**Background**

University groups want a small ground robot that patrols corridors and paved paths, and on which they can try their own perception and driving software. An integrator buys the platform and fits it to one customer's site. The product is a 1/8-scale four-wheel-drive truck that carries a lidar, two computers and a router. Two are built a year.

**Goals**

- Patrol at 0.5 to 1.5 m/s for an hour, and reach 8 m/s in driving trials.
- Climb a 1 in 6 ramp without a time limit.
- Cross 20 mm door sills, and turn round in one sweep in a 2.5 m corridor.
- Scan five times a second in a level plane, with no more than 1 degree of the circle hidden.
- A bystander can cut all drives by hand. An operator at a distance can bring the truck to a stop.
- Packs change without tools, and a spare network port stays within reach.

**Constraints**

- At most 650 long, 500 wide and 300 mm high; at most 8 kg with packs.
- Supply 14.8 V nominal, from the customer's 7.4 V, 6 Ah hard-case packs, 138 x 47 x 25 mm, charged outside the truck.
- Issued by the integrator: a laser ranging core with a contactless base board; a finned computer, 139 x 81 x 35 mm; a small computer, 85 x 56 mm, with holes on 58 x 49 mm; a router, 125 x 82 x 36 mm with three ports. Other customers may bring other computers.
- Wheels fit the 17 mm hexagon usual at this scale.
- Dry weather, indoors and on paving.
- Cost aim: EUR 9,000 a truck, without the issued items.
- The maker is a small robot workshop with machine tools and an assembly bench. Regional suppliers offer castings, mouldings, sheet metal, forgings, printed parts, gears, springs, heat treatment, coatings and circuit boards.

# The design

**What the ramp and the sill ask for**

I size everything at the 8 kg limit, so the truck weighs 78.5 N. On a 1 in 6 ramp gravity takes 12.9 N, and 5 % rolling resistance adds 3.9 N: 17 N at the tread, without a time limit. With 152 mm tyres that is 17 x 0.076 = 1.3 N m over the four wheels. For landings I take 3 g on one axle, or 118 N a wheel.

A motor in each hub would spare me a drive line. But each would have to give about 0.32 N m continuously at 63 rpm, and a 40 x 75 mm brushless motor of 410 g is good for 0.13 N m. Four motors, four controllers and all that unsprung mass also go against the cost aim. One such motor in the frame, geared down, does the work.

The gearing is 43/15 x 37/17 x 29/9 = 20.1 to 1. At 90 % efficiency the motor's 0.13 N m becomes 2.35 N m at the axles, or 31 N at the tread against the 17 N needed. Unloaded at 32,500 rpm the truck would run at 12.9 m/s, and 8 m/s needs 62 % of that speed. The price is at the slow end: 0.5 m/s is only about 1,260 motor rpm, so I buy a motor with Hall sensors.

**Getting the motor above the shafts**

A centre shaft runs to each axle, 60 mm above the floor, so the motor must sit higher. With only two gearbox shafts the 43-tooth spur would reach down to 64.7 mm and strike the output's drive cup, whose top is at 68. An idler of 23 teeth changes no ratio but lifts the input to 110 mm and the motor to 139. The speed controller then fits below the motor. The cost is a higher centre of gravity.

A slipper protects the gears. Its spring presses with 43 N/mm x 5 mm = 215 N on two cork faces of 12.8 mm mean radius. At a friction of 0.35 it slips at about 1.9 N m, above the 1.23 N m that the motor gives at 100 A. If one axle alone grips, each of its half shafts sees 1.9 x 37/17 x 29/9 / 2 = 6.7 N m. In a 4.6 mm shank that is 350 MPa in shear, so shafts, drive cups and the gearbox's gears are 42CrMo4, and the gears' teeth and the cups' slots need hardening, which the parts list does not state yet. The same torque gives 88 N at one tread; I use 100 N for every fore-and-aft load on a wheel.

Both axles have open differentials and there is none between them, so the tyres scrub a little in tight turns.

**A frame that does not sag onto the sill**

A flat aluminium deck 80 wide and 4 thick would bend 6 mm under 3 g at mid-wheelbase, more than the few millimetres I can spare over a sill. Two 2.5 mm plates on edge are 84 mm deep there: 2 x 2.5 x 84³/12 = 247,000 mm⁴ against the deck's 430. Laser-cut 6061-T6 needs no tooling. Printed bulkheads, gearbox and radio box hold the plates 75 mm apart.

From arms and bulkheads to cage, rims and trays there are 34 different nylon pieces. At two trucks a year no mould pays, so they are sintered from PA12 powder, and bearing seats are milled afterwards, because a sintered bore is not a bearing fit. At 118 N the lower arm sees about 118 x 34 / 365 = 11 MPa beside its outer window, where PA12 bears about 45. Fatigue there, and the upper arm's share of the 100 N fore and aft at its 8 x 8 mm waist, are still to be worked out.

Each wheel travels about 80 mm, at 8 kg 34 up and the rest down, on double wishbones with an oil-filled coil shock. A light helper spring keeps the 2 N/mm main spring seated in droop. The front main springs are 2.5 mm shorter, because the front carries less. The shock moves 0.57 mm per mm of wheel, which makes 2 x 0.57² = 0.65 N/mm at the wheel. From 7.1 to 8 kg each wheel takes 2.2 N more, and the truck sinks 3.4 mm. With 108 mm springs at the rear it would stand 23 mm clear at 7.1 kg but 19.6 at 8, too low for the sill. So the rear springs are 110 mm long and the front ones 107.5: the 2 mm lift the truck by 2 / 0.57 = 3.5 mm, at the cost of some droop. The tyre's middle lies within the outer hub bearing's width, so the wheel's weight hardly tilts the stub axle.

**Steering that survives a kerb**

A standard servo swings a 14 mm horn by 34 degrees, which turns the bellcranks by 18 and the wheels by about 28. The turning radius is 336.5 / tan 28° = 630 mm at the rear axle's middle, and about 920 at the outer tyre. A 100 N blow at one tread, 23.5 mm outside the kingpin, puts 94 N in the tie rod and 3.6 N m on the crank. Through a solid link that becomes 3.6 x 14 / 25 = 2 N m on the servo's teeth, its full stall torque. A sprung V cam in one crank gives way first, at an estimated 1 N m, still to be tested.

**A clear horizon for the lidar**

The scanning plane has to clear everything else on board, so the lidar stands on the front shock tower and looks out at 261.5 mm, 8 mm above the cage. Buttresses on the tower keep it from nodding. A small motor drives the head by a round belt at 6.5 to 1, so five turns a second need 1,950 of its 5,000 rpm. Direct drive would put the motor where the contactless base board's coil must sit.

The finned computer is tied to the cage, and the router to two bars on the left side. Screws would suit only these two units; ties let the next customer's fit. The router's ports face up. Two take the computers' leads; the third is spare. A rear cable tie ahead of the bracket's rear web would cross its mouth, so the tie sits behind that web, aft of all three ports, where the bars run on for 9 mm. There it passes over two of the router's feet.

**Power, and two ways to stop**

The packs slide into a box on the right side, behind a lid with two thumb screws. Finger notches and hand plugs make the change tool-free. A protector joins them in series, with a 100 A main fuse and a 10 A fuse for the electronics.

The mushroom switch opens a contactor ahead of the speed controller. The controller also feeds the servo and the lidar's motor, so all three drives lose power. By radio, or when the link is lost, the interface board brakes while it still steers, and then opens the contactor.

Traction leads are 6.3 mm thick and stay short, because protector, contactor and controller sit close together. The signal leads that run aft from the board pass a taped post. Plug families differ between servo, controller and receiver, so they cannot be swapped.

**Building it and getting back in**

Axles, gearbox and centre shafts are joined in the open. The left plate then goes on over the axles' pegs, motor, controller and radio box follow, and the right plate closes the frame. Cage, battery box, electronics and wheels come last. The slipper's nut is reached from behind with an 8 mm driver, over the controller.

**Check against the brief**

- Patrol speed: within the gearing; smooth running at 0.5 m/s to be tested.
- 8 m/s: met by gearing, 12.9 m/s unloaded.
- One hour: to be tested. The packs hold 89 Wh; at an assumed 45 W and 80 % use they last 1.6 h.
- Ramp: met, 31 N against 17.
- 20 mm sill: to be tested at 7.1 kg and at 8 kg. The truck stands 23 + 3.5 = 26.5 mm clear at 7.1 kg, and 26.5 - 3.4 = 23.1 mm at 8 kg, less the tyres' squash, which is not yet measured.
- Turning: met by geometry, about 1.85 m against 2.5.
- Scan: rate met. A cable tie's tail hides 0.4 degrees, inside the 1 allowed, but the display's loose lead passes only about 2 mm under the scanning plane, so the lead must be tied down and the clear view is to be tested. The plane is drawn level at 8 kg; its tilt at 7.1 kg is to be measured.
- Stops: the hand stop is met, though it does not brake. The remote stop depends on the interface board's software and is to be tested. Standing still on a ramp is missed: nothing holds the truck, so it can roll after either stop. Before release it needs a spring-applied brake that grips by itself when the drives are cut, and holds 8 kg on the ramp. That takes 12.9 x 0.076 = 0.98 N m at the axles, or 0.98 / (29/9) = 0.30 N m on a centre shaft. Still to be worked out are the brake's place, its margin of torque, the supply that keeps it open, a release by hand, and how it grips at 8 m/s without locking the wheels.
- 17 mm hexagon, 14.8 V from 2 x 7.4: met. Packs without tools: open until the customer says whether their packs have the keyed socket, with cell tap and thermistor, that the plugs need.
- Spare port: met. A plug in it ends 5 mm ahead of the rear cable tie's head.
- Size: met, 565 x 428 x 272 mm at 8 kg against 650 x 500 x 300, and 3.4 mm higher at 7.1 kg. Mass: not shown. The estimated 7.1 kg leaves out the brake, the boards' cover and the longer bumpers, which together may add 0.9 kg at most.
- Dry weather: not shown on paving, where dust reaches the open boards and the bearings, which have no specified seals. Sealed bearings and a cover for the boards must be added.
- Cost: not costed; parts and hours must be priced before release. One motor, no moulds, laser-cut plates and bought bevel gears serve it.

The model does not yet have the holding brake.

Some weak spots stay open. In a hard, flat landing the skids touch before the bump rubbers; the blow on the bulkheads has yet to be calculated. The ultrasonic ranger stands 4 mm ahead of the bumper, so a flat wall meets it first, and the motion sensor 2 mm beyond the rear one; both bumpers must reach further. The receiver's lead passes 0.4 mm from the right plate's edge and needs a sleeve. The printed gearbox may need dressing to fit between the plates, so its drawing must allow for that.

design.py (build123d, millimetres) builds the pieces and their assembly, and ends with product, the parts list, where each made piece names the folder of its shop programs. Its other words: bodies: what moves as one, the first standing still; joins: how the copies of a body hold; joints: a tree, each at 0 in the pose drawn; stops: copies that meet at the end of a range; loops: pins that close a linkage; couples: gears, screws, belts and cables; rolls: how it runs on the floor; springs: their two ends; cables: drawn only; order: each copy with the way it comes from, and how far; show: about six seconds of the product at work; along: threaded on before the wire is fixed; yearly: how many are made in a year; spec: the ratings, loads, sizes and flows of such a product; drives: what moves each axis. Part 1 of 5:

FILE: design.py
"""Autonomous RC car research platform: a 1/8-scale four-wheel-drive truck with lidar, two computers and a router.

The front is at -x and the left side at -y. Pieces of an axle are drawn for the rear one, about its middle on the floor,
with +x outward; the front axle is the same, turned half round. A corner's pieces are symmetric, so all four share them.
"""
import functools
import math

from build123d import *


# ---- Layout
WHEELBASE = 336.5
TRACK = 345
TYRE_D, TYRE_W = 152, 83
AXLE_X, AXLE_Z = WHEELBASE / 2, TYRE_D / 2
PLATE_T, PLATE_Y = 2.5, 37.5  # side plates: thickness, inner face
PLATE_OUT = PLATE_Y + PLATE_T
PLATE_EDGE = 0.3  # the edges of outline, windows and peg holes are broken so far on both faces
SHAFT_Z = 60  # centre shafts and differentials

# ---- Fastenings
SCREW_D, SCREW_PILOT, SCREW_CLEAR, SCREW_HEAD = 2.9, 2.3, 3.3, 6.4  # thread-forming chassis screws
SMALL_D, SMALL_PILOT, SMALL_CLEAR = 2.2, 1.7, 2.5
M3_CLEAR, WASHER_T = 3.4, 0.5  # ISO 7089 M3
PIN_D, PIN_FIXED, PIN_RUNNING = 4, 4.1, 4.2  # hinge pins and their holes
CLIP_GROOVE, CLIP_T, PIN_END = 3.2, 0.6, 2.2  # DIN 6799 3.2; the pin's length beyond its grip
SIDE_PLAY = 0.2
PRESS = 0.02  # by this much a pressed dowel is larger than its reamed hole
BEARING_688, BEARING_6800, BEARING_6805 = (8, 10.6, 11, 16, 5), (10, 12.9, 13.4, 19, 5), (25, 28.8, 29.6, 37, 7)  # bore, inner ring, outer ring, outside, width
BEARING_6900 = (10, 13.8, 14.4, 22, 6)
BEARING_W, LARGE_W = BEARING_688[4], BEARING_6900[4]
DOWEL_D, PEG_D, PEG_PLAY = 3, 4, 0.2


def reach(start, length, angle):
    """The (y, z) that lies length from start, angle above level."""
    return start[0] + length * math.cos(math.radians(angle)), start[1] + length * math.sin(math.radians(angle))


# ---- Suspension, (y, z) at an axle
LOWER_IN, LOWER_L, LOWER_ANGLE = (28, 38), 114, 7.5
UPPER_IN, UPPER_L, UPPER_ANGLE = (32, 81), 107, 10  # the arms converge inboard, so a rising wheel leans in
LOWER_OUT, UPPER_OUT = reach(LOWER_IN, LOWER_L, LOWER_ANGLE), reach(UPPER_IN, UPPER_L, UPPER_ANGLE)
LOWER_EYES, LOWER_GRIP = (-22, 32), (-30, 41)  # along x: over the arm's eyes; over lugs and brace
UPPER_EYES, UPPER_GRIP = (-10, 13), (-22, 20)
FORK_IN, FORK_OUT = 9.2, 15  # half widths of the arms' outer forks
ARM_T, ARM_BELLY, EYE_D, FORK_LEAD = 8, 12, 10, 1.2  # the lower arm is deepest at the shock
BRACE_T = 3
KING_Y, KING_H, CARRIER_T = 149, 16.5, 5.6  # kingpin; half height of the knuckle; the carrier's jaws
CARRIER_W = FORK_IN - SIDE_PLAY
STEER_ARM, STEER_INSET, STEER_T, KNUCKLE_MOUTH = 25, 6, 5, -4

# ---- Shocks, along their axis from the lower eye
SHOCK_X, SHOCK_ARM, SHOCK_TOP = 15, 65, (46, 189)
SHOCK_FOOT = reach(LOWER_IN, SHOCK_ARM, LOWER_ANGLE)
SHOCK_L = math.dist(SHOCK_FOOT, SHOCK_TOP)
SHOCK_FOOT_GRIP, SHOCK_TOP_GRIP = (-17, 25), (-11, 19)
SHOCK_EYE_W = 8
SHOCK_D, SHOCK_BORE, SHOCK_FLOOR, SHOCK_MOUTH = 15, 11, 22, 81  # bore and floor
SHOCK_SEAT, SHOCK_SEAT_D, SHOCK_EYE_SEAT = 22, 22, 24  # spring seats: from the lower eye, diameter, from the upper eye
SHOCK_THREAD, SHOCK_PITCH, SHOCK_CAP_LOW, GUIDE_T, GLAND_D, GLAND_H = 14, 0.75, 76, 1.5, 6.6, 3.2
ROD_D, ROD_STUD, ROD_THREAD, ROD_NUT_THREAD, PISTON_T = 4, 9, 7, 3.5, 3
PISTON_HOLE, PISTON_HOLE_R = 1.4, 4.1  # two holes: 82 N s/m in 600 cSt oil, 0.45 of critical; 15 % of the cylinder is air, for the rod
SHOCK_BUMP, SHOCK_DROOP = 20, 25
RUBBER_D, RUBBER_L, RUBBER_GIVE = 11, 8, 3  # the bump rubber meets the cap at the end of the stroke
ROD_TIP = SHOCK_FLOOR + RUBBER_GIVE + SHOCK_BUMP
PISTON_TOP = ROD_TIP + ROD_STUD
GUIDE_LOW = PISTON_TOP + SHOCK_DROOP
ROD_SHOULDER = SHOCK_L - SHOCK_EYE_SEAT - 3
# A light helper spring keeps the stiff main one seated in droop; under the truck's weight it is shut, and the divider bears on the eye
HELPER_SPRING, DIVIDER_T = dict(wire=1, outer=20, active_coils=3, free_length=28.5, fitted_length=7.5), 1.5
DIVIDER_SEAT = SHOCK_EYE_SEAT + HELPER_SPRING["fitted_length"] + DIVIDER_T  # from the upper eye
SHOCK_SPRING = dict(wire=1.8, outer=21.6, active_coils=7, free_length=110, fitted_length=round(SHOCK_L - SHOCK_SEAT - DIVIDER_SEAT, 2))  # 2 N/mm; the truck is drawn as it stands at 8 kg
FRONT_SPRING = {**SHOCK_SPRING, "free_length": 107.5}  # the front axle carries less, and the truck stands level

# ---- Half shafts
OUTPUT_BALL, OUTPUT_MOUTH, OUTPUT_NECK, OUTPUT_TIP = 29.5, 34, 17.7, 2.8
HALF_SHAFT_L = math.dist((OUTPUT_BALL, SHAFT_Z), (KING_Y, AXLE_Z))
SHAFT_D, BALL_D, JOINT_BALL_D, CUP_D = 4.6, 7.9, 11, 13
DRIVE_PIN_D, DRIVE_PIN_L, CUP_SLOT, OUTPUT_SLOT = 2.5, 12, 2.55, 3  # the half shafts run at an angle and need the wider slot
BARREL_D, BARREL_L, JOINT_PIN_D, JOINT_PIN_L, JOINT_SLOT = 6, 9, 3, 16, 3.2  # 550 MPa in the pin when the slipper slips with one axle gripping
STUB_CUP_D, STUB_MOUTH, STUB_END = 17, -4, 48
HUB_BEARINGS, HUB_FLOAT = (8.5, 20), 0.1  # from the kingpin outward; the play of each outer ring to its shoulder
HUB_SPACER = (HUB_BEARINGS[0] + LARGE_W, HUB_BEARINGS[1])
HEX_AF, HEX_START, HEX_END, HEX_PIN = 17, HUB_BEARINGS[1] + LARGE_W, 35, 31  # 17 mm wheel hexagon of 1/8-scale trucks
HEX_PIN_HOLE = 2.9  # the wheel nut clamps hexagon, inner rings and spacer before the pin bears

# ---- Wheels, along their axis from the tyre's middle
KNOB_ROWS, KNOB_H, KNOB_T = 76, 2.4, 2.8
KNOBS = ([(0, 8)] + [(s * z, 4.6) for s in (-1, 1) for z in (11, 19.2, 27.4, 35.6)], [(s * z, 4.6) for s in (-1, 1) for z in (5, 13.2, 21.4, 29.6, 37)])  # middle, length; rows alternate
BEAD_R, LIP_R, RIM_W, RIM_WALL = 41.5, 47, 58, 2
HUB_FACE = KING_Y + HEX_END - TRACK / 2
HUB_FLOOR, HUB_TOP, SPOKES = 5, 24.5, 8

# ---- Differentials, along their axis from the middle
FINAL_M, RING_TEETH, PINION_TEETH, FINAL_FACE = 1.4, 29, 9, 5.4
SPIDER_M, SIDE_TEETH, SPIDER_TEETH, SPIDER_FACE = 0.9, 18, 10, 3
CASE_D, CASE_W, CASE_ROOM, CASE_JOURNAL = 28, 12, 8.7, 12.5
CASE_SCREW_R, CASE_GASKET, GASKET_T, SHIM_T = 11.8, 0.4, 0.5, 0.2  # the gasket is squeezed by a fifth
CASE_SCREW_D, CASE_SCREW_L, CASE_FLOAT, CASE_SHIM_D = 2.5, 10, 0.05, 13
OUTPUT_D, OUTPUT_PIN, OUTPUT_PIN_D, OUTPUT_PIN_L, SEAL_D, SEAL_H = 6, 7.5, 2, 10, 8.4, 2  # the O-ring is squeezed by 18 % and fills 75 %
CROSS_D, CROSS_L, SPIDER_BACK = 3, 24, 9.3
LUG_END, LUG_W, LUG_H = 12.5, 5, 3  # four lugs on the ring gear drive the cup, and stop on their seats when the gasket is squeezed
PINION_BEARINGS, PINION_END = (22, 38), 51
PINION_GROOVE = BEARING_W + 0.3  # for the small bearing, which the drive cup holds against the groove's inner flank
CUP_L, CUP_SCREW, CUP_SOCKET, FLAT_DEPTH, FLAT_L = 17, 5.7, 8, 0.5, 7
CUP_HUB_D, CUP_HUB = 16, (2.4, 9.4)
CUP_BALL = CUP_SOCKET + 4.3

# ---- Gearbox, slipper and motor
MODULE = 1
OUTPUT_TEETH, IDLER_TEETH, INPUT_TEETH, SPUR_TEETH, MOTOR_TEETH, SPUR_SHIFT = 37, 23, 17, 43, 15, -0.2
BACKLASH = 0.1
IDLER_Z = SHAFT_Z + MODULE * (OUTPUT_TEETH + IDLER_TEETH) / 2
INPUT_Z = IDLER_Z + MODULE * (IDLER_TEETH + INPUT_TEETH) / 2
MOTOR_Z = INPUT_Z + MODULE * (SPUR_TEETH + MOTOR_TEETH) / 2
GEARBOX_X, GEARBOX_W, GEAR_W, GEAR_SHOULDER = -11, 13, 10, 6  # split plane; half width; face width; to the bearings
GEAR_JOURNAL = GEAR_SHOULDER + BEARING_W
GEARBOX_SCREWS = [(y * s, z) for y, z in ((19.5, 43), (16.5, 100)) for s in (-1, 1)]
GEARBOX_SLEEVES, SLEEVE, SLEEVE_SOCKET = GEARBOX_SCREWS[::3], (5.4, 1.5), (5.6, 1.8)  # round two of the screws; diameter, length
SLIPPER_X, SLIPPER_D, SLIPPER_SHAFT, SLIPPER_FLATS = 5, 32, 6, 5
SLIPPER_PLATE_T, SLIPPER_PAD_T, SPUR_W = 2, 1, 8
SPUR_X = SLIPPER_X + SLIPPER_PLATE_T + SLIPPER_PAD_T
SLIPPER_BACK = SPUR_X + SPUR_W + SLIPPER_PAD_T + SLIPPER_PLATE_T
SLIPPER_SPRING = dict(wire=1.8, outer=10, active_coils=4.5, free_length=20, fitted_length=15)  # 215 N: slips at 1.9 N m
SLIPPER_WASHER_X = SLIPPER_BACK + SLIPPER_SPRING["fitted_length"]
SLIPPER_END = 43  # an 8 mm nut driver reaches the nut from behind, through the rear tower and over the speed controller
MOUNT_X, MOUNT_T, MOUNT_LOW, MOUNT_SCREWS = 26, 8, 96, (101, 113)
MOTOR_D, MOTOR_L, MOTOR_SHAFT, MOTOR_HOLES, MOTOR_BOSS = 40, 75, 5, 25, 13  # 1/8-scale motor face: M3 holes 25 apart
MOTOR_X, MOTOR_PINION_X, MOTOR_PINION_L = MOUNT_X + MOUNT_T, 7, 17
MOTOR_PLUG_L = 12
MOTOR_SET = 0.6  # the motor slides so far each way, to set the mesh
COVER_X, COVER_WALL, COVER_LOW, COVER_SCREW = 3, 1.5, 98, (25, 121)
FINAL_RATIO = RING_TEETH / PINION_TEETH
RATIO = SPUR_TEETH / MOTOR_TEETH * OUTPUT_TEETH / INPUT_TEETH * FINAL_RATIO  # 20.1
MOTOR_RATED, MOTOR_PEAK, MOTOR_RPM, EFFICIENCY = 0.13, 0.43, 32500, 0.9  # N m at 30 A and 100 A; unloaded at 14.8 V
PINION_BALL = AXLE_X - PINION_BEARINGS[1] - BEARING_W - CUP_BALL
FRONT_SHAFT_L = PINION_BALL + GEARBOX_X - GEAR_JOURNAL - CUP_BALL
REAR_SHAFT_L = PINION_BALL - GEARBOX_X - GEAR_JOURNAL - CUP_BALL

# ---- Steering
STUD_BALL, STUD_RISE, SOCKET_L, SOCKET_THREAD, LINK_THREAD = 7, 6.5, 17, 9, 12
CRANK_X, CRANK_Y, CRANK_ARM, CRANK_SPLAY, DRAG_ARM = -100, 25, 38, 5, 18
POST_D, POST_SEAT, POST_TOP = 5, 37, 92
POST_LOW, POST_ROOF = POST_SEAT + WASHER_T, POST_TOP + WASHER_T  # a steel washer at each end keeps a post from sinking into the nylon
TIE_Z, DRAG_Z, SAVER_Z = 52, 40.5, 70
SAVER_ARM, SAVER_T, SAVER_CLIP, SAVER_CAM_D, SAVER_HUB = 25, 4, 88.7, 16, (12.8, 12)  # hub: diameter, length
SAVER_SPRING = dict(wire=1.6, outer=16.4, active_coils=2.5, free_length=21.7,
                    fitted_length=round(SAVER_CLIP - SAVER_Z - SAVER_T, 1))  # 58 N: gives way at about 1 N m; steering at rest takes 0.45, and the servo stalls at 3.6
LINK_Z = SAVER_Z + SAVER_T + STUD_RISE
SERVO_X, SERVO_Y, HORN_L, HORN_TOP, SERVO_SWING = -55, -14, 14, 16.6, 34
HORN_LOW, SPLINE_D, SPLINE_TEETH, SPLINE_TOP = 12.1, 5.9, 25, 15.1  # 25-tooth servo spline
SERVO_Z = LINK_Z + STUD_RISE + HORN_TOP  # it hangs upside down
SERVO_L, SERVO_W, SERVO_AXIS, SERVO_EAR_T, SERVO_HOLES = 40.4, 20, 10.1, 2.5, (49.5, 10)  # standard servo
TIE_IN = (-AXLE_X - CRANK_X + CRANK_ARM, CRANK_Y + CRANK_SPLAY, TIE_Z)
TIE_OUT = (-STEER_ARM, KING_Y - STEER_INSET, AXLE_Z - STEER_T / 2 - STUD_RISE)
POST_AT = -AXLE_X - CRANK_X
ROD_IN_SOCKET = 2 * (SOCKET_L - SOCKET_THREAD + 1)
TIE_ROD_L, DRAG_ROD_L, SERVO_ROD_L = math.dist(TIE_IN, TIE_OUT) - ROD_IN_SOCKET, 2 * CRANK_Y - ROD_IN_SOCKET, SERVO_X - CRANK_X - ROD_IN_SOCKET

# ---- Bulkheads, towers, bumpers, at an axle
SOLE_Z, TONGUE_Z, HEAD_Z, SKID_T = 26, 35, 102, 3
BULKHEAD_SCREWS, BULKHEAD_SEAT = ((12, 32), (-33.5, 44.5), (-28, 75), (2, 93)), 6
BULKHEAD_DOWELS, DOWEL_L, DOWEL_HOLE = ((-70, 30.5), (20, 82.5)), 10, 7
AXLE_SCREWS, AXLE_PEGS = ((-17.25, 98), (-17.25, 89.5), (-74.25, 31)), ((-17.25, 81), (-56, 29))  # through the side plates
SKID_SCREWS = [(x, y) for x in (-20, 28) for y in (-12, 12)]
TOWER_SCREWS = [(x, y) for x in (-15, 9) for y in (-14, 14)]
TOWER_BACK, TOWER_FACE, TOWER_TOP, TOWER_FOOT = -8, 3, 196, 4
TOWER_SOLE, BUTTRESS_Y = (-20, 14), (21, 25)
BODY_SCREW_Y, BODY_SCREW_Z, BODY_RAISE, BODY_STEM = 8, 172, 12, 5  # the front body mount stands one hole higher
TOWER_INNER_Y, TOWER_INNER_Z = 18, 178
BODY_POST, BODY_POST_TOP = (17, 46), 227
BRACE_EYE, BRACE_Y = (25, 99), 30
PAD_Z, PAD_TOP, PAD_BACK, PAD_FACE, PAD_SCREW = 88, 100.5, 76, 92, (86, 26)
BUMPER_HALF, REAR_BUMPER_HALF, REAR_BUMPER_REACH = 89, 82, (17, 11)
SKID_SLOPE = ((53, SOLE_Z - SKID_T), (74, 56))
SENSOR_CASE_X, SENSOR_CASE_Z, MOTION_SCREW_Z = 104, (32, 63), 58
SENSOR_SCREW_Y, SENSOR_SCREW_Z = 20.5, 96.5
CAMERA_Y, CAMERA_Z, CAMERA_HOLES, SENSOR_PLATE_T = 15.5, 125, 16, 3  # the cameras look over the bumper's upper tube
BRACKET_SCREW_Y, BRACKET_SCREW_Z = 10, 94
MICROPHONE_Z, RANGER_LEAD_Z = 98, 108

# ---- Side plates, (x, z, corner radius)
PLATE_FRONT = [(-156.5, 75.5, 5), (-156.5, 106, 7), (-37, 127, 30)]
PLATE_REAR = [(120, 112, 30), (156.5, 106, 7), (156.5, 75.5, 5), (119, 77, 4), (103, 38, 3), (121, 31, 3), (121, 23, 3), (72, 23, 20), (30, 40, 20)]
PLATE_BELLY = [(4, 40, 20), (-72, 23, 20), (-121, 23, 3), (-121, 31, 3), (-103, 38, 3), (-119, 77, 4)]
PLATE_WINDOWS = [
    [(-110, 95.5, 3), (-109, 103.5, 3), (-60, 111, 30), (-25, 113.5, 3), (-25, 103, 3)],
    [(-111, 82, 2.5), (-91, 85, 1.5), (-72, 64, 1.5), (-92, 39, 1.5)],
    [(-76, 88, 1.2), (-50, 92, 1.2), (-63, 78, 1.2)],
    [(-75, 35, 1.2), (-60, 54, 1.2), (-43, 39.5, 1.2)],
    [(-50, 65, 1.5), (-34, 88, 1.5), (-25.5, 89, 1.5), (-26.5, 56, 6), (-9, 52, 2), (-9, 45.5, 2), (-28, 42.5, 1.5)],
    [(58, 100, 3), (102, 100, 3), (80, 76, 3)],
    [(36, 50, 3), (62, 66, 3), (72, 36, 3)],
    [(74, 66, 3), (101, 66, 3), (86, 38, 3)],
]
PLATE_LINES = [((-89, 87), (-78.5, 88.5)), ((-47.5, 92), (-36, 91)), ((-90, 36), (-77.5, 34.5)), ((-40.5, 39), (-30, 40.5))]  # the ends of the X, engraved
GEARBOX_SIDE_X, GEARBOX_SIDE_Z = -20.2, (60, 90)
BOX_SCREWS = ((-113, 86), (-37, 119))
TRAY_SCREWS = [(x, z) for x in (48, 112) for z in (80, 102)]

# ---- Boxes and trays
BOX_X, BOX_Z, BOX_WALL, BOX_FLOOR = (-146, -32), (94, 124), 2, 3
CONVERTER_X = (-84, -116)
LEAD_POSTS = (((-42, -28), -33.5, (128, 178)), ((-68, -56), 33.5, (130, 157)))  # x, y and the taped height
TRAY_X, TRAY_Z, TRAY_T, CONTROLLER_X = (40, 120), 66.5, 3, 78
PACK = (138, 25, 47)
WELL = (141, 52, 47.5)  # for two 2S hard-case packs of up to 139 x 25.1 x 47, which slide in from the front
BATTERY_X, BATTERY_Y, BATTERY_Z, BATTERY_WALL, PACK_RIB = -9, 47, 62, 2.5, 1
BATTERY_OUT, BATTERY_MIDDLE = BATTERY_Y + WELL[1] + 2 * BATTERY_WALL, BATTERY_Y + BATTERY_WALL + WELL[1] / 2
ROOF_Z, PACK_X = BATTERY_Z + WELL[2] + 2 * BATTERY_WALL, BATTERY_X + WELL[0] - PACK[0] / 2
LID_T, FOAM_SQUEEZE, FINGER_NOTCH = 2.5, 0.5, (25, 32)
LID_SCREWS = [(BATTERY_OUT + 3, BATTERY_Z + 6), (BATTERY_Y + 7, ROOF_Z + 3)]  # y, z
PACK_SOCKET_X, PACK_PLUG_H, PROTECTOR, PROTECTOR_X, CONTACTOR = 56, 12, (44, 44, 16), 79, (30, 30, 32)
STOP_X, STOP_Y, STOP_RISE, STOP_PANEL, STOP_D, STOP_DEEP = 39, 91, 36, 2.5, 16, 22  # 16 mm panel switch, on a bridge on the battery box

# ---- Small computer, in its own frame: x toward its ports. Holes to the Raspberry Pi HAT standard
PI_SIZE, PI_HOLES, BOARD_T = (85, 56), [(x, y) for x in (3.5, 61.5) for y in (3.5, 52.5)], 1.6
PI_AT = Location((-146, 47.5, 156), (0, 0, -74))
HAT_SIZE, HAT_RISE, HAT_HOLE = (65, 56), 25, 2.75
HEADER_AT = (32.5, 52.5)
HAT_PLUGS = {"supply": (6, 40, 2), "servo": (6, 27, 3), "controller": (6, 14, 3), "display": (15, 12, 4), "navigation": (15, 25, 4), "rear sensor": (15, 37, 4),
             "lidar motor": (25, 9, 2), "lidar": (35, 11, 5), "receiver": (21.5, 26.5, 3), "stop": (21.3, 36, 3),
             "front sensors": (50, 27, 7)}  # middle and number of pins
PLUG_H, PLUG_GRIP = 6, 0.02  # the springs of a socket give by so much a side
PI_TRAY_T, PI_TRAY_GAP, PI_BASE_T = 3, 3, 4
PI_FEET, PI_LEGS = ((-141, -16), (-141.5, 12), (-75, 31.5)), ((-136.5, 31.5), (-128.5, 2), (-89, 31.5))

# ---- Lidar, about its axis from the underside
LIDAR_X, LIDAR_Z = -139, 228
LIDAR_R, LIDAR_NOSE_R, LIDAR_H, LIDAR_WALL, LIDAR_MOTOR = 39, 17, 22, 2, 53
LIDAR_EARS, LIDAR_EAR_T = [(x, y * s) for x, y in ((18, 40), (-27, 35)) for s in (-1, 1)], 4
LIDAR_SEAT, LIDAR_JOURNAL = BEARING_6805[3] + 0.04, BEARING_6805[0] - 0.04  # both rings are bonded: warm nylon would let a press fit go
COIL_BOARD_T = 1.2
LIDAR_BEARING_Z, LIDAR_DECK, LIDAR_TEETH = 7, 15, 15
BELT_D, BELT_Z, PULLEY_D, TABLE_PULLEY_D = 1.5, 20, 10, 65
PULLEY_BORE, PULLEY_LOW, PULLEY_TOP = 1.95, BELT_Z - 2, BELT_Z + 4  # pressed on the 2 mm shaft
TABLE_LOW, TABLE_TOP = 17, 22.5
CAP_D, CAP_TOP, CAP_SCREW_R, CAP_SEAT = 72, 44, 30, 42
LIDAR_TURN, EYE_SPAN, EYE_Z, EYE_FRONT = -3, 39, 33.5, 22
CORE_SCREWS, COIL_SCREWS, LIDAR_MOTOR_HOLES = [(-15, 16), (15, 16)], [(0, -12), (0, 12)], 17
LIDAR_MOTOR_THREAD = 3  # a screw may enter the can of a 300 motor no further

# ---- Cage and what it carries
CAGE_SCREW = (0, 86)
CAGE_PANEL_T = 4
CAGE_RAIL = [(3, 27, 240), (45, 31, 240.5), (90, 35, 245.5), (130, 29, 250), (153, 30, 220), (156, 30, 190)]
RAIL_D = 7
COMPUTER = (139, 81, 35)
COMPUTER_AT = Location((8, 0, 200), (0, 3, 0))
COMPUTER_BLOCK, FIN_FRONT, FIN_REAR, FINS = 33, 33, 24, 13
COMPUTER_TIES = (9, 58)
FIN_SLOPE = math.degrees(math.atan2(FIN_FRONT - FIN_REAR, COMPUTER[0] - COMPUTER_BLOCK))
TAPE_AT = COMPUTER_AT * Location((COMPUTER_BLOCK, 0, FIN_FRONT), (0, FIN_SLOPE, 0)) * Location((70, 0, 0))
TAPE_T, DISPLAY_BACK = 1, 8.2
DISPLAY_AT = TAPE_AT * Location((0, 3, TAPE_T + DISPLAY_BACK), (0, 0, 90))
ROUTER, ROUTER_EDGE = (125, 36, 82), 9
ROUTER_AT = Location((71, -76, 106))
ROUTER_TIES, ROUTER_PORTS = (41, 119), (1, 17, 33)  # the rear tie lies aft of the ports and crosses two feet
ROUTER_FOOT_Z, ROUTER_FOOT_D, ROUTER_FOOT_H = 25, 9, 1.2
ROUTER_BARS = ((-50.5, 138, 7.5), (-53, 72, 5))  # y, z, radius
NAVIGATION_X, NAVIGATION_Z, NAVIGATION_TIE = 156, 217, 208
TIE_W, TIE_T = 3.6, 1.1

CUT = Mode.SUBTRACT
STANDING = (Align.CENTER, Align.CENTER, Align.MIN)
SIDES = (1, -1)
X, Y, Z = Vector(1, 0, 0), Vector(0, 1, 0), Vector(0, 0, 1)


# ======== Features that many pieces share

def block(x, y, z, mode=Mode.ADD):
    """A box between two values of each coordinate; one number stands for that much to either side."""
    spans = [sorted(v) if isinstance(v, tuple) else (-v, v) for v in (x, y, z)]
    with Locations(tuple(sum(s) / 2 for s in spans)):
        Box(*(s[1] - s[0] for s in spans), mode=mode)


def boss(places, way, d, length, mode=Mode.ADD):
    """Cylinders that run from each place along way."""
    with Locations(*[Plane(p, z_dir=way).location for p in (places if isinstance(places, list) else [places])]):
        Cylinder(d / 2, length, align=STANDING, mode=mode)


def bore(places, way, d, depth):
    boss(places, way, d, depth, CUT)


def lead_in(places, way, d, size=0.4):
    """A 45 degree chamfer at the mouth of each bore."""
    with Locations(*[Plane(p, z_dir=way).location for p in (places if isinstance(places, list) else [places])]):
        Cone(d / 2 + size, d / 2 - size, 2 * size, align=STANDING, mode=CUT)


def outline(corners):
    """A face through corners (u, v) or (u, v, corner radius)."""
    points = [Vector(c[0], c[1]) for c in corners]
    spots = []
    for k, (corner, p) in enumerate(zip(corners, points)):
        a, b = (points[k - 1] - p).normalized(), (points[(k + 1) % len(points)] - p).normalized()
        r, half = corner[2] if len(corner) > 2 else 0, math.radians(a.get_angle(b)) / 2
        spots.append((p + a * (r / math.tan(half)), p + (a + b).normalized() * (r / math.sin(half) - r), p + b * (r / math.tan(half))) if r else (p, None, p))
    edges = []
    for k, (start, middle, end) in enumerate(spots):
        edges += [Edge.make_three_point_arc(start, middle, end)] if middle is not None else []
        edges.append(Edge.make_line(end, spots[(k + 1) % len(spots)][0]))
    return Face(Wire(edges))


def hull(circles, grow=0):
    """The face inside a taut band round circles (u, v, radius), listed anticlockwise."""
    circles = [(Vector(u, v), r + grow) for u, v, r in circles]
    normals = []
    for (p, r), (q, s) in zip(circles, circles[1:] + circles[:1]):
        normals.append(math.atan2((q - p).Y, (q - p).X) - math.acos((r - s) / (q - p).length))
    edges = []
    for k, (p, r) in enumerate(circles):
        on = lambda c, radius, a: c + Vector(math.cos(a), math.sin(a)) * radius
        turn = (normals[k] - normals[k - 1]) % math.tau
        edges.append(Edge.make_three_point_arc(*(on(p, r, normals[k - 1] + turn * f) for f in (0, 0.5, 1))))
        edges.append(Edge.make_line(on(p, r, normals[k]), on(*circles[(k + 1) % len(circles)], normals[k])))
    return Face(Wire(edges))


def prism(face, axis, start, end, mode=Mode.ADD):
    """Extrudes a face along an axis; its u and v are the other two coordinates in the order x, y, z."""
    plane, way = {"x": (Plane.YZ.offset(start), X), "y": (Plane.XZ.offset(-start), Y), "z": (Plane.XY.offset(start), Z)}[axis]
    extrude([plane * f for f in (face if isinstance(face, list) else [face])], amount=abs(end - start), dir=way * math.copysign(1, end - start), mode=mode)


def turned(profile, mode=Mode.ADD):
    """Revolves a closed profile (r, z) about z; (r, z, radius) is reached by an arc, which bulges outward going up if the radius is positive."""
    edges = []
    for a, b in zip(profile[-1:] + profile, profile):
        p, q = Vector(a[0], 0, a[1]), Vector(b[0], 0, b[1])
        if len(b) > 2:
            rise = b[2] - math.copysign(math.sqrt(b[2] ** 2 - (q - p).length ** 2 / 4), b[2])
            edges.append(Edge.make_three_point_arc(p, (p + q) / 2 + Y.cross(q - p).normalized() * rise, q))
        else:
            edges.append(Edge.make_line(p, q))
    revolve(Face(Wire(edges)), Axis.Z, mode=mode)


def tube(points, d, bend=8):
    """A round bar bent through points."""
    points = [Vector(p) for p in points]
    edges, here = [], points[0]
    for before, p, after in zip(points, points[1:], points[2:]):
        a, b = (before - p).normalized(), (after - p).normalized()
        half = math.radians(a.get_angle(b)) / 2
        start, end = p + a * (bend / math.tan(half)), p + b * (bend / math.tan(half))
        edges += [Edge.make_line(here, start), Edge.make_three_point_arc(start, p + (a + b).normalized() * (bend / math.sin(half) - bend), end)]
        here = end
    edges.append(Edge.make_line(here, points[-1]))
    add(Solid.sweep(Face(Wire.make_circle(d / 2, Plane(points[0], z_dir=points[1] - points[0]))), Wire(edges)))


def across(half):
    """A run of points on the +y side, carried on through its mirror image."""
    return half + [(x, -y, z) for x, y, z in half[::-1] if y]


def hexagon(af, start, end, mode=Mode.ADD):
    prism(outline([(af / math.sqrt(3) * math.cos(math.radians(a)), af / math.sqrt(3) * math.sin(math.radians(a))) for a in range(0, 360, 60)]), "z",
          start, end, mode)


def flank(module, teeth, shift, backlash, r):
    """Half the angle that a 20 degree involute tooth takes up at radius r."""
    pressure, involute = math.radians(20), lambda a: math.tan(a) - a
    base = module * teeth / 2 * math.cos(pressure)
    return (module * (math.pi / 2 + 2 * shift * math.tan(pressure)) - backlash) / (module * teeth) + involute(pressure) - involute(math.acos(base / max(r, base)))


def spur_teeth(teeth, start, end, shift=0):
    """Cuts the gaps of a hobbed gear; a tooth stands on +x."""
    pitch = MODULE * teeth / 2
    root, tip = pitch + MODULE * (shift - 1.25), pitch + MODULE * (shift + 1.05)
    low = max(root + 0.2, pitch * math.cos(math.radians(20)))
    spot = lambda r, s: Vector(r, 0).rotate(Axis.Z, s * math.degrees(math.pi / teeth - flank(MODULE, teeth, shift, BACKLASH, r)))
    sides = [[Edge.make_line(spot(root, s), spot(low, s)), Edge.make_three_point_arc(spot(low, s), spot((low + tip) / 2, s), spot(tip, s))] for s in SIDES]
    gap = Face(Wire([*sides[0], *sides[1], Edge.make_three_point_arc(spot(tip, 1), (tip, 0), spot(tip, -1)), Edge.make_line(spot(root, 1), spot(root, -1))]))
    prism([gap.rotate(Axis.Z, 360 * (k + 0.5) / teeth) for k in range(teeth)], "z", start, end, CUT)


def bevel_gear(module, teeth, mate, face, shift, body):
    """A straight bevel gear above its cone's apex, with a tooth on +x. body closes its section from the heel round to the toe."""
    cone = math.atan2(teeth, mate)
    slant, virtual = module * teeth / 2 / math.sin(cone), teeth / math.cos(cone)
    along, pitch, toe = Vector(math.sin(cone), 0, math.cos(cone)), module * virtual / 2, 1 - face / slant

    def spot(height, side):
        p = along * slant + Vector(math.cos(cone), 0, -math.sin(cone)) * height
        p = p.rotate(Axis.Z, side * math.degrees(flank(module, virtual, shift, 0.1 * module, pitch + height)) / math.cos(cone))
        return p * (slant / p.dot(along))

    root, tip = module * (shift - 1.25), module * (shift + 0.95)
    low = max(root, pitch * (math.cos(math.radians(20)) - 1))
    sections = []
    for f in (1, toe):
        flanks = [[Edge.make_line(spot(root - 0.3, s) * f, spot(low, s) * f),
                   Edge.make_three_point_arc(*(spot(h, s) * f for h in (low, (low + tip) / 2, tip)))] for s in SIDES]
        sections.append(Wire([*flanks[0], Edge.make_line(spot(tip, 1) * f, spot(tip, -1) * f), *flanks[1][::-1],
                              Edge.make_line(spot(root - 0.3, -1) * f, spot(root - 0.3, 1) * f)]))
    heel, nose = spot(root, 0) * 1.015, spot(root, 0) * (toe - 0.015)
    turned([(nose.X, nose.Z), (heel.X, heel.Z), *body((heel.X, heel.Z), (nose.X, nose.Z))])
    with PolarLocations(0, teeth):
        add(Solid.make_loft(sections, ruled=True))


def lathe_piece(profile):
    with BuildPart() as piece:
        turned(profile)
    return piece.part


def ring(bore_d, outside, start, end):
    return lathe_piece([(bore_d / 2, start), (outside / 2, start), (outside / 2, end), (bore_d / 2, end)])


def coil(spring):
    return ring(spring["outer"] - 2 * spring["wire"], spring["outer"], 0, spring["fitted_length"])


# ======== Frame

PLATE_OUTLINE = [*PLATE_FRONT, *PLATE_REAR, *PLATE_BELLY]
PLATE_AXLE_HOLES, PLATE_PEG_HOLES = [[(s * (AXLE_X + x), z) for s in (-1, 1) for x, z in places] for places in (AXLE_SCREWS, AXLE_PEGS)]
PLATE_HOLES = [*PLATE_AXLE_HOLES, *[(GEARBOX_SIDE_X, z) for z in GEARBOX_SIDE_Z], *BOX_SCREWS, *TRAY_SCREWS, CAGE_SCREW,
               *[(MOUNT_X + MOUNT_T / 2, z) for z in MOUNT_SCREWS]]


def side_plate(hand):
    """Lying flat, outer face up; the right plate is the left one's mirror image."""
    with BuildPart() as plate:
        prism(outline([(hand * x, z, r) for x, z, r in PLATE_OUTLINE]), "z", 0, PLATE_T)
        prism([outline([(hand * x, z, r) for x, z, r in window]) for window in PLATE_WINDOWS], "z", 0, PLATE_T, CUT)
        bore([(hand * x, z, 0) for x, z in PLATE_HOLES], Z, M3_CLEAR, PLATE_T)
        bore([(hand * x, z, 0) for x, z in PLATE_PEG_HOLES], Z, PEG_D + PEG_PLAY, PLATE_T)
        prism([hull([(hand * x, z, 0.1) for x, z in line]) for line in PLATE_LINES], "z", PLATE_T - 0.3, PLATE_T, CUT)
    return plate.part


def make_left_plate():
    return side_plate(1)


def make_right_plate():
    return side_plate(-1)


@functools.cache
def bulkhead():
    """Both halves as one: differential housing, pinion nose, hinge lugs and the tongue under the steering."""
    lower_lugs = ((LOWER_GRIP[0], LOWER_EYES[0] - SIDE_PLAY), (LOWER_EYES[1] + SIDE_PLAY, LOWER_GRIP[1] - BRACE_T))
    seat, nose = CASE_JOURNAL + BEARING_W + CASE_FLOAT, PINION_BEARINGS[1] + BEARING_W + 1.5
    with BuildPart() as housing:
        boss((0, -seat - 2, SHAFT_Z), Y, 50, 2 * seat + 4)
        boss((0, 0, SHAFT_Z), -X, 22, nose)
        boss((0, 0, SHAFT_Z), -X, 31, 25)
        with Locations(Plane((-25, 0, SHAFT_Z), z_dir=-X).location):
            Cone(15.5, 11, 6.5, align=STANDING)
        block((-43, -15), 10, (TONGUE_Z - 1, SHAFT_Z))
        block((-33, -15), 10, (SHAFT_Z, 80))
        block((lower_lugs[0][0], lower_lugs[1][1]), 22.3, (SOLE_Z, 40))
        block((-46, -29), 20, (SOLE_Z, TONGUE_Z))
        block((-82, -46), PLATE_Y, (SOLE_Z, TONGUE_Z))
        block((-61, -49), (6, 33), (SOLE_Z + 3, TONGUE_Z), CUT)
        block((-61, -49), (-33, -6), (SOLE_Z + 3, TONGUE_Z), CUT)
        boss([(POST_AT, s * CRANK_Y, TONGUE_Z) for s in SIDES], Z, 11, POST_SEAT - TONGUE_Z)
        for lug in lower_lugs:
            prism(hull([(s * LOWER_IN[0], LOWER_IN[1], 6) for s in SIDES]), "x", *lug)
        block((UPPER_GRIP[0], 29), 25.5, (79, HEAD_Z))
        block((UPPER_GRIP[0], UPPER_EYES[0] - SIDE_PLAY), PLATE_Y, (75, HEAD_Z))
        prism(hull([(s * UPPER_IN[0], UPPER_IN[1], 5) for s in SIDES]), "x", UPPER_EYES[1] + SIDE_PLAY, UPPER_GRIP[1])
        block((UPPER_GRIP[1] + 1, 29), BRACE_Y, (95, HEAD_Z))
        prism(outline([(-9, 86, 2), (9, 86, 2), (9, 96, 2), (-9, 96, 2)]), "x", 15, 29, CUT)
        # rooms and bearing seats
        bore((0, -CASE_JOURNAL, SHAFT_Z), Y, 44, 2 * CASE_JOURNAL)
        bore((0, -seat, SHAFT_Z), Y, BEARING_6800[3], 2 * seat)
        bore((0, -30, SHAFT_Z), Y, 16.5, 60)
        for s in SIDES:
            lead_in((0, s * CASE_JOURNAL, SHAFT_Z), Y * s, BEARING_6800[3])
        bore((0, 0, SHAFT_Z), -X, 14, nose)
        bore((0, 0, SHAFT_Z), -X, 19, PINION_BEARINGS[0] + LARGE_W + 0.6)
        bore((0, 0, SHAFT_Z), -X, BEARING_6900[3], PINION_BEARINGS[0] + LARGE_W)
        bore((-PINION_BEARINGS[1], 0, SHAFT_Z), -X, BEARING_688[3], PINION_GROOVE)
        with Locations(*[Plane((x, s * PLATE_Y, z), z_dir=Y * s).location for x, z in AXLE_PEGS for s in SIDES]):
            add(lathe_piece([(0, -1), (PEG_D / 2, -1), (PEG_D / 2, PLATE_T - 0.9), (PEG_D / 2 - 0.7, PLATE_T - 0.2), (0, PLATE_T - 0.2)]))
        # pins and screws
        bore([(-31, s * y, z) for y, z in (LOWER_IN, UPPER_IN) for s in SIDES], X, PIN_FIXED, 70)
        bore([(x, y, SOLE_Z) for x, y in SKID_SCREWS], Z, SCREW_PILOT, 11)
        bore([(x, y, HEAD_Z) for x, y in TOWER_SCREWS], -Z, SCREW_PILOT, 10)
        bore([(POST_AT, s * CRANK_Y, SOLE_Z) for s in SIDES], Z, M3_CLEAR, 12)
        for s in SIDES:
            bore([(x, s * PLATE_Y, z) for x, z in AXLE_SCREWS], Y * -s, SCREW_PILOT, 11.5)
            bore((BRACE_EYE[0], s * BRACE_Y, BRACE_EYE[1]), Y * -s, SCREW_PILOT, 10)
        bore([(x, BULKHEAD_SEAT, z) for x, z in BULKHEAD_SCREWS], Y, SCREW_HEAD, 30)
        bore([(x, 0, z) for x, z in BULKHEAD_SCREWS], Y, SCREW_CLEAR, 30)
        bore([(x, 0, z) for x, z in BULKHEAD_SCREWS], -Y, SCREW_PILOT, 11)
    return housing.part


def bulkhead_half(side):
    with BuildPart() as half:
        add(bulkhead())
        block(100, (0, -side * 50), (0, 120), CUT)
        bore([(x, 0, z) for x, z in BULKHEAD_DOWELS], Y * side, DOWEL_D + side * PRESS, DOWEL_HOLE)  # pressed in one half, sliding in the other
        lead_in([(x, 0, z) for x, z in BULKHEAD_DOWELS], Y * side, DOWEL_D, 0.3)
    return half.part


def make_ring_bulkhead():
    return bulkhead_half(1)


def make_cup_bulkhead():
    return bulkhead_half(-1)


PIN_BRACE = [(s * LOWER_IN[0], 0, 6) for s in SIDES]


def make_pin_brace():
    with BuildPart() as brace:
        prism(hull(PIN_BRACE), "z", 0, BRACE_T)
        bore([(x, y, 0) for x, y, r in PIN_BRACE], Z, PIN_RUNNING, BRACE_T)
    return brace.part


def make_shock_tower():
    half = [(25, HEAD_Z, 0), (25, 135, 20), (37, 174, 6), (50, 182, 3), (50, TOWER_TOP, 3)]
    recess = [(21, HEAD_Z + 8, 2), (21, 135, 15), (27.5, 158, 2)]
    both = lambda corners: outline(corners + [(-y, z, r) for y, z, r in corners[::-1]])
    with BuildPart() as tower:
        prism(both(half), "x", TOWER_BACK, TOWER_FACE)
        block(TOWER_SOLE, 25, (HEAD_Z, HEAD_Z + TOWER_FOOT))
        boss([(SHOCK_TOP_GRIP[0], s * SHOCK_TOP[0], SHOCK_TOP[1]) for s in SIDES], X, 11, SHOCK_X - SHOCK_EYE_W / 2 - SIDE_PLAY - SHOCK_TOP_GRIP[0])
        prism(both(recess), "x", TOWER_BACK, TOWER_BACK + 4, CUT)
        prism(both(recess), "x", TOWER_FACE - 4, TOWER_FACE, CUT)
        prism(both([(10, HEAD_Z + TOWER_FOOT + 0.5, 4), (15, 150, 4)]), "x", TOWER_BACK, TOWER_FACE, CUT)
        block((TOWER_BACK + 3, TOWER_FACE - 3), 40, (TOWER_TOP - 5, TOWER_TOP), CUT)  # channel along the top
        for s in SIDES:  # buttresses take the moment of the shocks, so that the lidar does not nod
            prism(outline([(TOWER_SOLE[0], HEAD_Z), (TOWER_SOLE[0], 110), (TOWER_BACK - 5, 162), (TOWER_BACK, 168), (TOWER_FACE, 168), (TOWER_FACE + 3, 162),
                           (TOWER_SOLE[1], 110), (TOWER_SOLE[1], HEAD_Z)]), "y", *[s * y for y in BUTTRESS_Y])
            prism(outline([(s * 23.2, 107), (s * 23.2, 135), (s * 35.2, 175), (s * 45, 175), (s * 45, 107)]), "x", TOWER_BACK + 3.5, TOWER_FACE - 3.5, CUT)  # groove between the ribs
        bore([(-12, s * SHOCK_TOP[0], SHOCK_TOP[1]) for s in SIDES], X, PIN_FIXED, 30)
        bore([(x, y, HEAD_Z) for x, y in TOWER_SCREWS], Z, SCREW_CLEAR, TOWER_FOOT)
        bore([(TOWER_BACK, s * BODY_SCREW_Y, BODY_SCREW_Z + rise) for s in SIDES for rise in (0, BODY_RAISE)], X, SCREW_PILOT, 12)
        bore([(TOWER_BACK, s * TOWER_INNER_Y, TOWER_INNER_Z) for s in SIDES], X, SCREW_PILOT, 12)
    return tower.part


def make_body_mount():
    x, y = BODY_POST
    with BuildPart() as mount:
        block((TOWER_FACE, TOWER_FACE + BODY_STEM), 14, (164, 200))
        prism(outline([(3, 16, 6), (x - 5.5, y), (x + 5.5, y), (13, 14, 10), (13, -14, 10), (x + 5.5, -y), (x - 5.5, -y), (3, -16, 6)]), "z", 199, 206)
        for s in SIDES:
            with Locations((x, s * y, 0)):
                add(body_post())
        bore([(x - 4, s * y, z) for s in SIDES for z in (216, 221)], X, 1.5, 8)  # for body clips
        bore([(TOWER_FACE, s * BODY_SCREW_Y, BODY_SCREW_Z) for s in SIDES], X, SCREW_CLEAR, BODY_STEM)
    return mount.part


def body_post():
    with BuildPart(mode=Mode.PRIVATE) as post:
        turned([(0, 198), (6.5, 198), (6.5, 210), (5.5, 211), (3.3, 211), (3.3, BODY_POST_TOP - 3.3), (0, BODY_POST_TOP, 3.3)])
    return post.part


def make_skid():
    low, top = SOLE_Z - SKID_T, PAD_Z - SKID_T
    with BuildPart() as skid:
        prism(outline([(-28, low), (*SKID_SLOPE[0], 14), (*SKID_SLOPE[1], 30), (81, top, 2), (PAD_FACE - 1, top), (PAD_FACE - 1, PAD_Z),
                       (78.5, PAD_Z, 4), (71.2, 57.2, 27), (51.3, SOLE_Z, 11), (-28, SOLE_Z)]), "y", -38, 38)
        for s in SIDES:
            prism(outline([(-29, s * 22), (30, s * 22), (42, s * 39), (-29, s * 39)]), "z", low, SOLE_Z, CUT)
            prism(outline([(s * 39, 62), (s * 39, 89), (s * 31, 89), (s * 31, 80)]), "x", 60, 95, CUT)
            prism([hull([(s * 27, 37, 2.5), (s * 25, 66, 2.5)]), outline([(s * 4, 38, 1.5), (s * 16, 38, 1.5), (s * 4, 62, 1.5)])], "x", 50, 90, CUT)
        bore([(x, y, low) for x, y in SKID_SCREWS] + [(PAD_SCREW[0], s * PAD_SCREW[1], top) for s in SIDES], Z, SCREW_CLEAR, SKID_T)
        lead_in([(x, y, low) for x, y in SKID_SCREWS], Z, SCREW_CLEAR, 1.4)  # the heads lie below the sliding face
    return skid.part


def bumper(tips, out, half, pad):
    """Two cross tubes and two braces; tips moves the tubes' ends away from the axle and out their middle, and the pad between them ends at pad."""
    with BuildPart() as bar:
        tube(across([(72 + tips, half, 94), (85 + out, 40, 94.5)]), 10, 20)
        tube(across([(73.3 + tips, half - 5, 95), (77 + tips, half - 5, 108), (94 + out, 40, 117), (102 + out, 0, 117)]), 7.6, 5)
        block((PAD_BACK, pad), 31, (PAD_Z, PAD_TOP))
        for s in SIDES:
            tube([(93 + out, s * 40, 116.5), (76 + out * 0.7, s * 37, 109), (55, s * 36, 74), (38, s * 34.5, 81.5), (BRACE_EYE[0], s * 34, BRACE_EYE[1])], 7, 9)
            tube([(84.5 + out, s * 40, 95), (89 + out, s * 39.3, 114.7)], 6)
            tube([(78.5 + (tips + out) / 2, s * (half + 40) / 2, 95), (85 + (tips + out) / 2, s * (half + 38) / 2, 112)], 4.5)
            boss((40.5, s * 34.7, 80.4), (17, s * 1.5, -7.5), 12, 1.6)  # collar
            boss((BRACE_EYE[0], s * BRACE_Y, BRACE_EYE[1]), Y * s, 8.4, 8)
            bore((BRACE_EYE[0], s * BRACE_Y, BRACE_EYE[1]), Y * s, SCREW_CLEAR, 8)
        bore([(PAD_SCREW[0], s * PAD_SCREW[1], PAD_Z) for s in SIDES], Z, SCREW_PILOT, 11)
        if not out:  # the front one carries the sensors
            bore([(pad, s * SENSOR_SCREW_Y, SENSOR_SCREW_Z) for s in SIDES], -X, SMALL_PILOT, 7)
            bore([(PAD_BACK, s * BRACKET_SCREW_Y, BRACKET_SCREW_Z) for s in SIDES], X, SCREW_PILOT, 11)
    return bar.part


def make_front_bumper():
    return bumper(0, 0, BUMPER_HALF, PAD_FACE)


def make_rear_bumper():
    return bumper(*REAR_BUMPER_REACH, REAR_BUMPER_HALF, PAD_FACE + REAR_BUMPER_REACH[1] - 4)


def make_sensor_case():
    """Stuck to the slope of the rear skid, and open below."""
    (x0, z0), (x1, z1) = SKID_SLOPE
    slope, (low, top) = lambda z: x0 + (x1 - x0) * (z - z0) / (z1 - z0), SENSOR_CASE_Z
    with BuildPart() as case:
        prism(outline([(slope(low), low), (SENSOR_CASE_X, low), (SENSOR_CASE_X, top, 2), (slope(top), top)]), "y", -38, 38)
        prism(outline([(slope(low) + 2.5, low), (SENSOR_CASE_X - 2, low), (SENSOR_CASE_X - 2, top - 2), (slope(top - 2) + 2.5, top - 2)]), "y", -36, 36, CUT)
        for s in SIDES:  # raised rim
            block((slope(top) + 1, SENSOR_CASE_X - 2), (s * 36, s * 38), (top, top + 1))
        boss([(SENSOR_CASE_X, s * SENSOR_SCREW_Y, MOTION_SCREW_Z) for s in SIDES], -X, 6, 7)
        bore([(SENSOR_CASE_X, s * SENSOR_SCREW_Y, MOTION_SCREW_Z) for s in SIDES], -X, SMALL_PILOT, 7)
        bore((SENSOR_CASE_X, -12, 44), -X, 8, 3)  # for the sensor's lead
        bore((86, -30, top), -Z, 7, 3)
    return case.part


def make_cage():
    foot, low, high = AXLE_X + TOWER_BACK, 65, 128
    with BuildPart() as cage:
        tube(across([(-8, 42, 70), (-11, 41, 150), (-12, 27, 238)]), 9, 10)  # roll bar
        tube(across([(15, 42.4, 90), (8, 40, 160), (0, 33, 200), (-1, 26, 240.3)]), 8, 9)
        for s in SIDES:
            tube([(x, s * y, z) for x, y, z in [(-12, 24, 236), *CAGE_RAIL]], RAIL_D, 9)
            tube([(-11.5, s * 35, 190), (1.5, s * 34, 192)], 6)
            prism(outline([(-14.6, low, 3), (21.5, low, 3), (21.5, 104, 4), (-14.6, 112, 2)]), "y", s * PLATE_OUT, s * (PLATE_OUT + CAGE_PANEL_T))
            prism(outline([(-11.4, 178), (4, 178), (0.3, 201), (-11.6, 201)]), "y", s * 33.6, s * 35.6)  # web between the hoops
            bore([(-3.8, s * 31, 183), (-5.2, s * 31, 197.6)], Y * s, 2.2, 8)
            tube([(155, s * 29.5, 189), (138, s * 29.5, 189)], 6)
            tube([(2, s * 34, 194), (11, s * 32, 196)], 6.4)
        with Locations(Location((93, 0, 246.5), (0, -5, 0))):
            Torus(34, 3.1)
        tube([(130.5, 29, 248), (130.5, -29, 248)], 5.6)
        block((foot - 8, foot), 34, (172, 194))
        block((foot - 8, NAVIGATION_X), 18, (190, NAVIGATION_Z + 15))
        block((8, 14.5), 36, (193, 201))  # the two bars on which the finned computer lies
        block((134, 142), 33, (186, 195))
        add(COMPUTER_AT * Solid.make_box(COMPUTER[0] + 1, 90, 30).moved(Pos(-0.5, -45, 0)), mode=CUT)
        flat = [(PLATE_OUT + 1, low - 1), (PLATE_OUT, low + 2), (PLATE_OUT, high), (PLATE_OUT - 6, high + 6)]  # its feet straddle the side plates
        prism(outline(flat + [(-y, z) for y, z in flat[::-1]]), "x", -20, 25, CUT)
        for s in SIDES:
            bore((CAGE_SCREW[0], s * PLATE_OUT, CAGE_SCREW[1]), Y * s, SCREW_CLEAR, 8)
        bore([(foot - 8, s * TOWER_INNER_Y, TOWER_INNER_Z) for s in SIDES], X, SCREW_CLEAR, 8)
    return cage.part


def post_section(post, grow=0):
    """A flat post to which leads are taped."""
    (x0, x1), y, taped = post
    return hull([(x0 + 3, y, 3), (x1 - 3, y, 3)], grow)

def make_radio_box():
    floor, middle = BOX_Z[0] + BOX_FLOOR, SERVO_Y + SERVO_L / 2 - SERVO_AXIS
    wall = lambda w, r: outline([(BOX_X[0] + w, -PLATE_Y + w, r), (BOX_X[1] - w, -PLATE_Y + w, r), (BOX_X[1] - w, PLATE_Y - w, r),
                                 (BOX_X[0] + w, PLATE_Y - w, r)])
    with BuildPart() as box:
        prism(wall(0, 4), "z", *BOX_Z)
        prism(wall(BOX_WALL, 2), "z", floor, BOX_Z[1], CUT)
        for s in SIDES:
            block((BOX_SCREWS[0][0] - 4, BOX_SCREWS[0][0] + 4), (s * 26, s * PLATE_Y), (BOX_SCREWS[0][1] - 4, floor))
            block((BOX_SCREWS[1][0] - 4, BOX_X[1] - 1), (s * 26, s * PLATE_Y), (BOX_SCREWS[1][1] - 4, BOX_Z[1]))
        for post in LEAD_POSTS:
            prism(post_section(post), "z", BOX_Z[0], post[2][1] + 1)
        boss([(CRANK_X, s * CRANK_Y, POST_ROOF) for s in SIDES], Z, 11, floor - POST_ROOF)
        boss([(x, y, floor) for x, y in PI_FEET], Z, 8.6, BOX_Z[1] - floor)
        block((SERVO_X - 10, SERVO_X + 10), (middle - 28, middle + 28), (BOX_Z[0], SERVO_Z - SERVO_EAR_T))
        block((SERVO_X - SERVO_W / 2 - 0.25, SERVO_X + SERVO_W / 2 + 0.25), (middle - SERVO_L / 2 - 0.25, middle + SERVO_L / 2 + 0.25),
              (BOX_Z[0], SERVO_Z), CUT)
        bore([(x, y, SERVO_Z) for x, y in SERVO_SCREWS], -Z, SCREW_PILOT, 10)
        bore([(x, y, BOX_Z[1]) for x, y in PI_FEET], -Z, SCREW_PILOT, 11)
        bore([(CRANK_X, s * CRANK_Y, POST_ROOF) for s in SIDES], Z, M3_CLEAR, 6)
        for s in SIDES:
            bore([(x, s * PLATE_Y, z) for x, z in BOX_SCREWS], Y * -s, SCREW_PILOT, 11.5)
    return box.part


SERVO_SCREWS = [(SERVO_X + a * SERVO_HOLES[1] / 2, SERVO_Y + SERVO_L / 2 - SERVO_AXIS + b * SERVO_HOLES[0] / 2) for a in SIDES for b in SIDES]


def make_controller_tray():
    with BuildPart() as tray:
        block(TRAY_X, PLATE_Y, (TRAY_Z, TRAY_Z + TRAY_T))
        block((CONTROLLER_X + 27, TRAY_X[1]), 10, (TRAY_Z, TRAY_Z + TRAY_T), CUT)  # the pinion's cup turns here
        for s in SIDES:
            block(TRAY_X, (s * (PLATE_Y - 2), s * PLATE_Y), (TRAY_Z, 84))
            for x in {x for x, z in TRAY_SCREWS}:
                block((x - 4, x + 4), (s * (PLATE_Y - 11), s * PLATE_Y), (TRAY_Z, 107))
            bore([(x, s * PLATE_Y, z) for x, z in TRAY_SCREWS], Y * -s, SCREW_PILOT, 11)
    return tray.part


def make_battery_box():
    """A closed case on the frame, open at the front. Its roof carries the protector, the contactor and the stop switch."""
    end, inside, top = BATTERY_X + WELL[0], (BATTERY_Y + BATTERY_WALL, BATTERY_OUT - BATTERY_WALL), ROOF_Z + STOP_RISE
    floor, (deep, wide) = BATTERY_Z + BATTERY_WALL, FINGER_NOTCH
    with BuildPart() as box:
        block((BATTERY_X, end + BATTERY_WALL), (BATTERY_Y, BATTERY_OUT), (BATTERY_Z, ROOF_Z))
        fillet(box.edges().filter_by(Axis.X), 2)
        boss([(a, PLATE_OUT, z) for a, z in TRAY_SCREWS], Y, 11, BATTERY_Y - PLATE_OUT + 1)
        boss([(BATTERY_X, y, z) for y, z in LID_SCREWS], X, 8, 12)
        block((STOP_X - 14, STOP_X + 14), (STOP_Y - 13, STOP_Y + 13), (ROOF_Z - 2, top))
        block((STOP_X - 10.5, STOP_X + 10.5), (STOP_Y - 13, STOP_Y + 13), (ROOF_Z, top - STOP_PANEL), CUT)
        bore((STOP_X, STOP_Y, top), -Z, STOP_D + 0.2, STOP_PANEL)
        bore((STOP_X, STOP_Y, ROOF_Z + 5), X, 5, 15)  # for the switch's lead
        block((BATTERY_X, end), inside, (floor, floor + WELL[2]), CUT)
        block((BATTERY_X + deep, end), (BATTERY_MIDDLE - PACK_RIB / 2, BATTERY_MIDDLE + PACK_RIB / 2), (floor, floor + 3))
        prism(outline([(BATTERY_X + u, BATTERY_MIDDLE + v * wide / 2, r) for u, v, r in ((-1, -1, 0), (deep, -1, 8), (deep, 1, 8), (-1, 1, 0))]), "z",
              BATTERY_Z, ROOF_Z, CUT)  # finger and thumb take a pack here
        prism(outline([(PACK_X + PACK_SOCKET_X + a * 12.5, BATTERY_MIDDLE + b * 19.5, 1.5) for a, b in ((-1, -1), (1, -1), (1, 1), (-1, 1))]), "z",
              ROOF_Z - BATTERY_WALL, ROOF_Z, CUT)  # for the packs' plugs
        bore([(a, PLATE_OUT, z) for a, z in TRAY_SCREWS], Y, SCREW_CLEAR, 10)
        bore([(a, PLATE_OUT + 3.5, z) for a, z in TRAY_SCREWS], Y, 7, 70)  # on through the outer wall, for the driver
        bore([(BATTERY_X, y, z) for y, z in LID_SCREWS], X, 4, 8)  # for heat-set inserts
    return box.part


def make_battery_lid():
    with BuildPart() as lid:
        block((BATTERY_X - LID_T, BATTERY_X), (BATTERY_Y, BATTERY_OUT), (BATTERY_Z, ROOF_Z))
        fillet(lid.edges().filter_by(Axis.X), 2)
        boss([(BATTERY_X, y, z) for y, z in LID_SCREWS], -X, 9, LID_T)
        bore([(BATTERY_X, y, z) for y, z in LID_SCREWS], -X, M3_CLEAR, LID_T)
    return lid.part


def make_router_bracket():
    with BuildPart() as bracket:
        for y, z, r in ROUTER_BARS:
            boss((34, y, z), X, 2 * r, 92)
        for x in {x for x, z in TRAY_SCREWS}:
            prism(outline([(-PLATE_OUT, 74), (-PLATE_OUT, 108), (-46, 138), (-55, 138), (-55, 72), (-50, 70)]), "x", x - 4.5, x + 4.5)
        bore((34, *ROUTER_BARS[0][:2]), X, 10, 92)
        bore([(x, -PLATE_OUT, z) for x, z in TRAY_SCREWS], -Y, SCREW_CLEAR, 20)
        bore([(x, -PLATE_OUT - 3.5, z) for x, z in TRAY_SCREWS], -Y, SCREW_HEAD, 20)
    return bracket.part


def make_pi_tray():
    under = -PI_TRAY_GAP - PI_TRAY_T
    low, top = BOX_Z[1], PI_AT.position.Z + under + 1
    with BuildPart() as deck:
        prism(outline([(-1, -1, 4), (66, -1, 4), (66, 57, 4), (-1, 57, 4)]), "z", under, -PI_TRAY_GAP)
        prism(outline([(25, 16, 4), (50, 16, 4), (50, 42, 4), (25, 42, 4)]), "z", under, -PI_TRAY_GAP, CUT)
        boss([(x, y, under) for x, y in PI_HOLES], Z, 6, -under)
        bore([(x, y, under) for x, y in PI_HOLES], Z, 2.8, -under)
    with BuildPart() as tray:
        add(PI_AT * deck.part)
        prism(outline([(BOX_X[0], -21, 4), (-134, -21, 4), (-131, -6, 3), (-121, -2, 5), (-125, 22, 6), (-70.5, 25.5, 3), (-70.5, PLATE_Y, 3), (BOX_X[0], PLATE_Y, 4)]), "z",
              low, low + PI_BASE_T)  # lies on the radio box's rim
        boss([(x, y, low) for x, y in PI_LEGS], Z, 10, top - low)
        bore([(x, y, low) for x, y in PI_FEET], Z, SCREW_CLEAR, PI_BASE_T)
    return tray.part
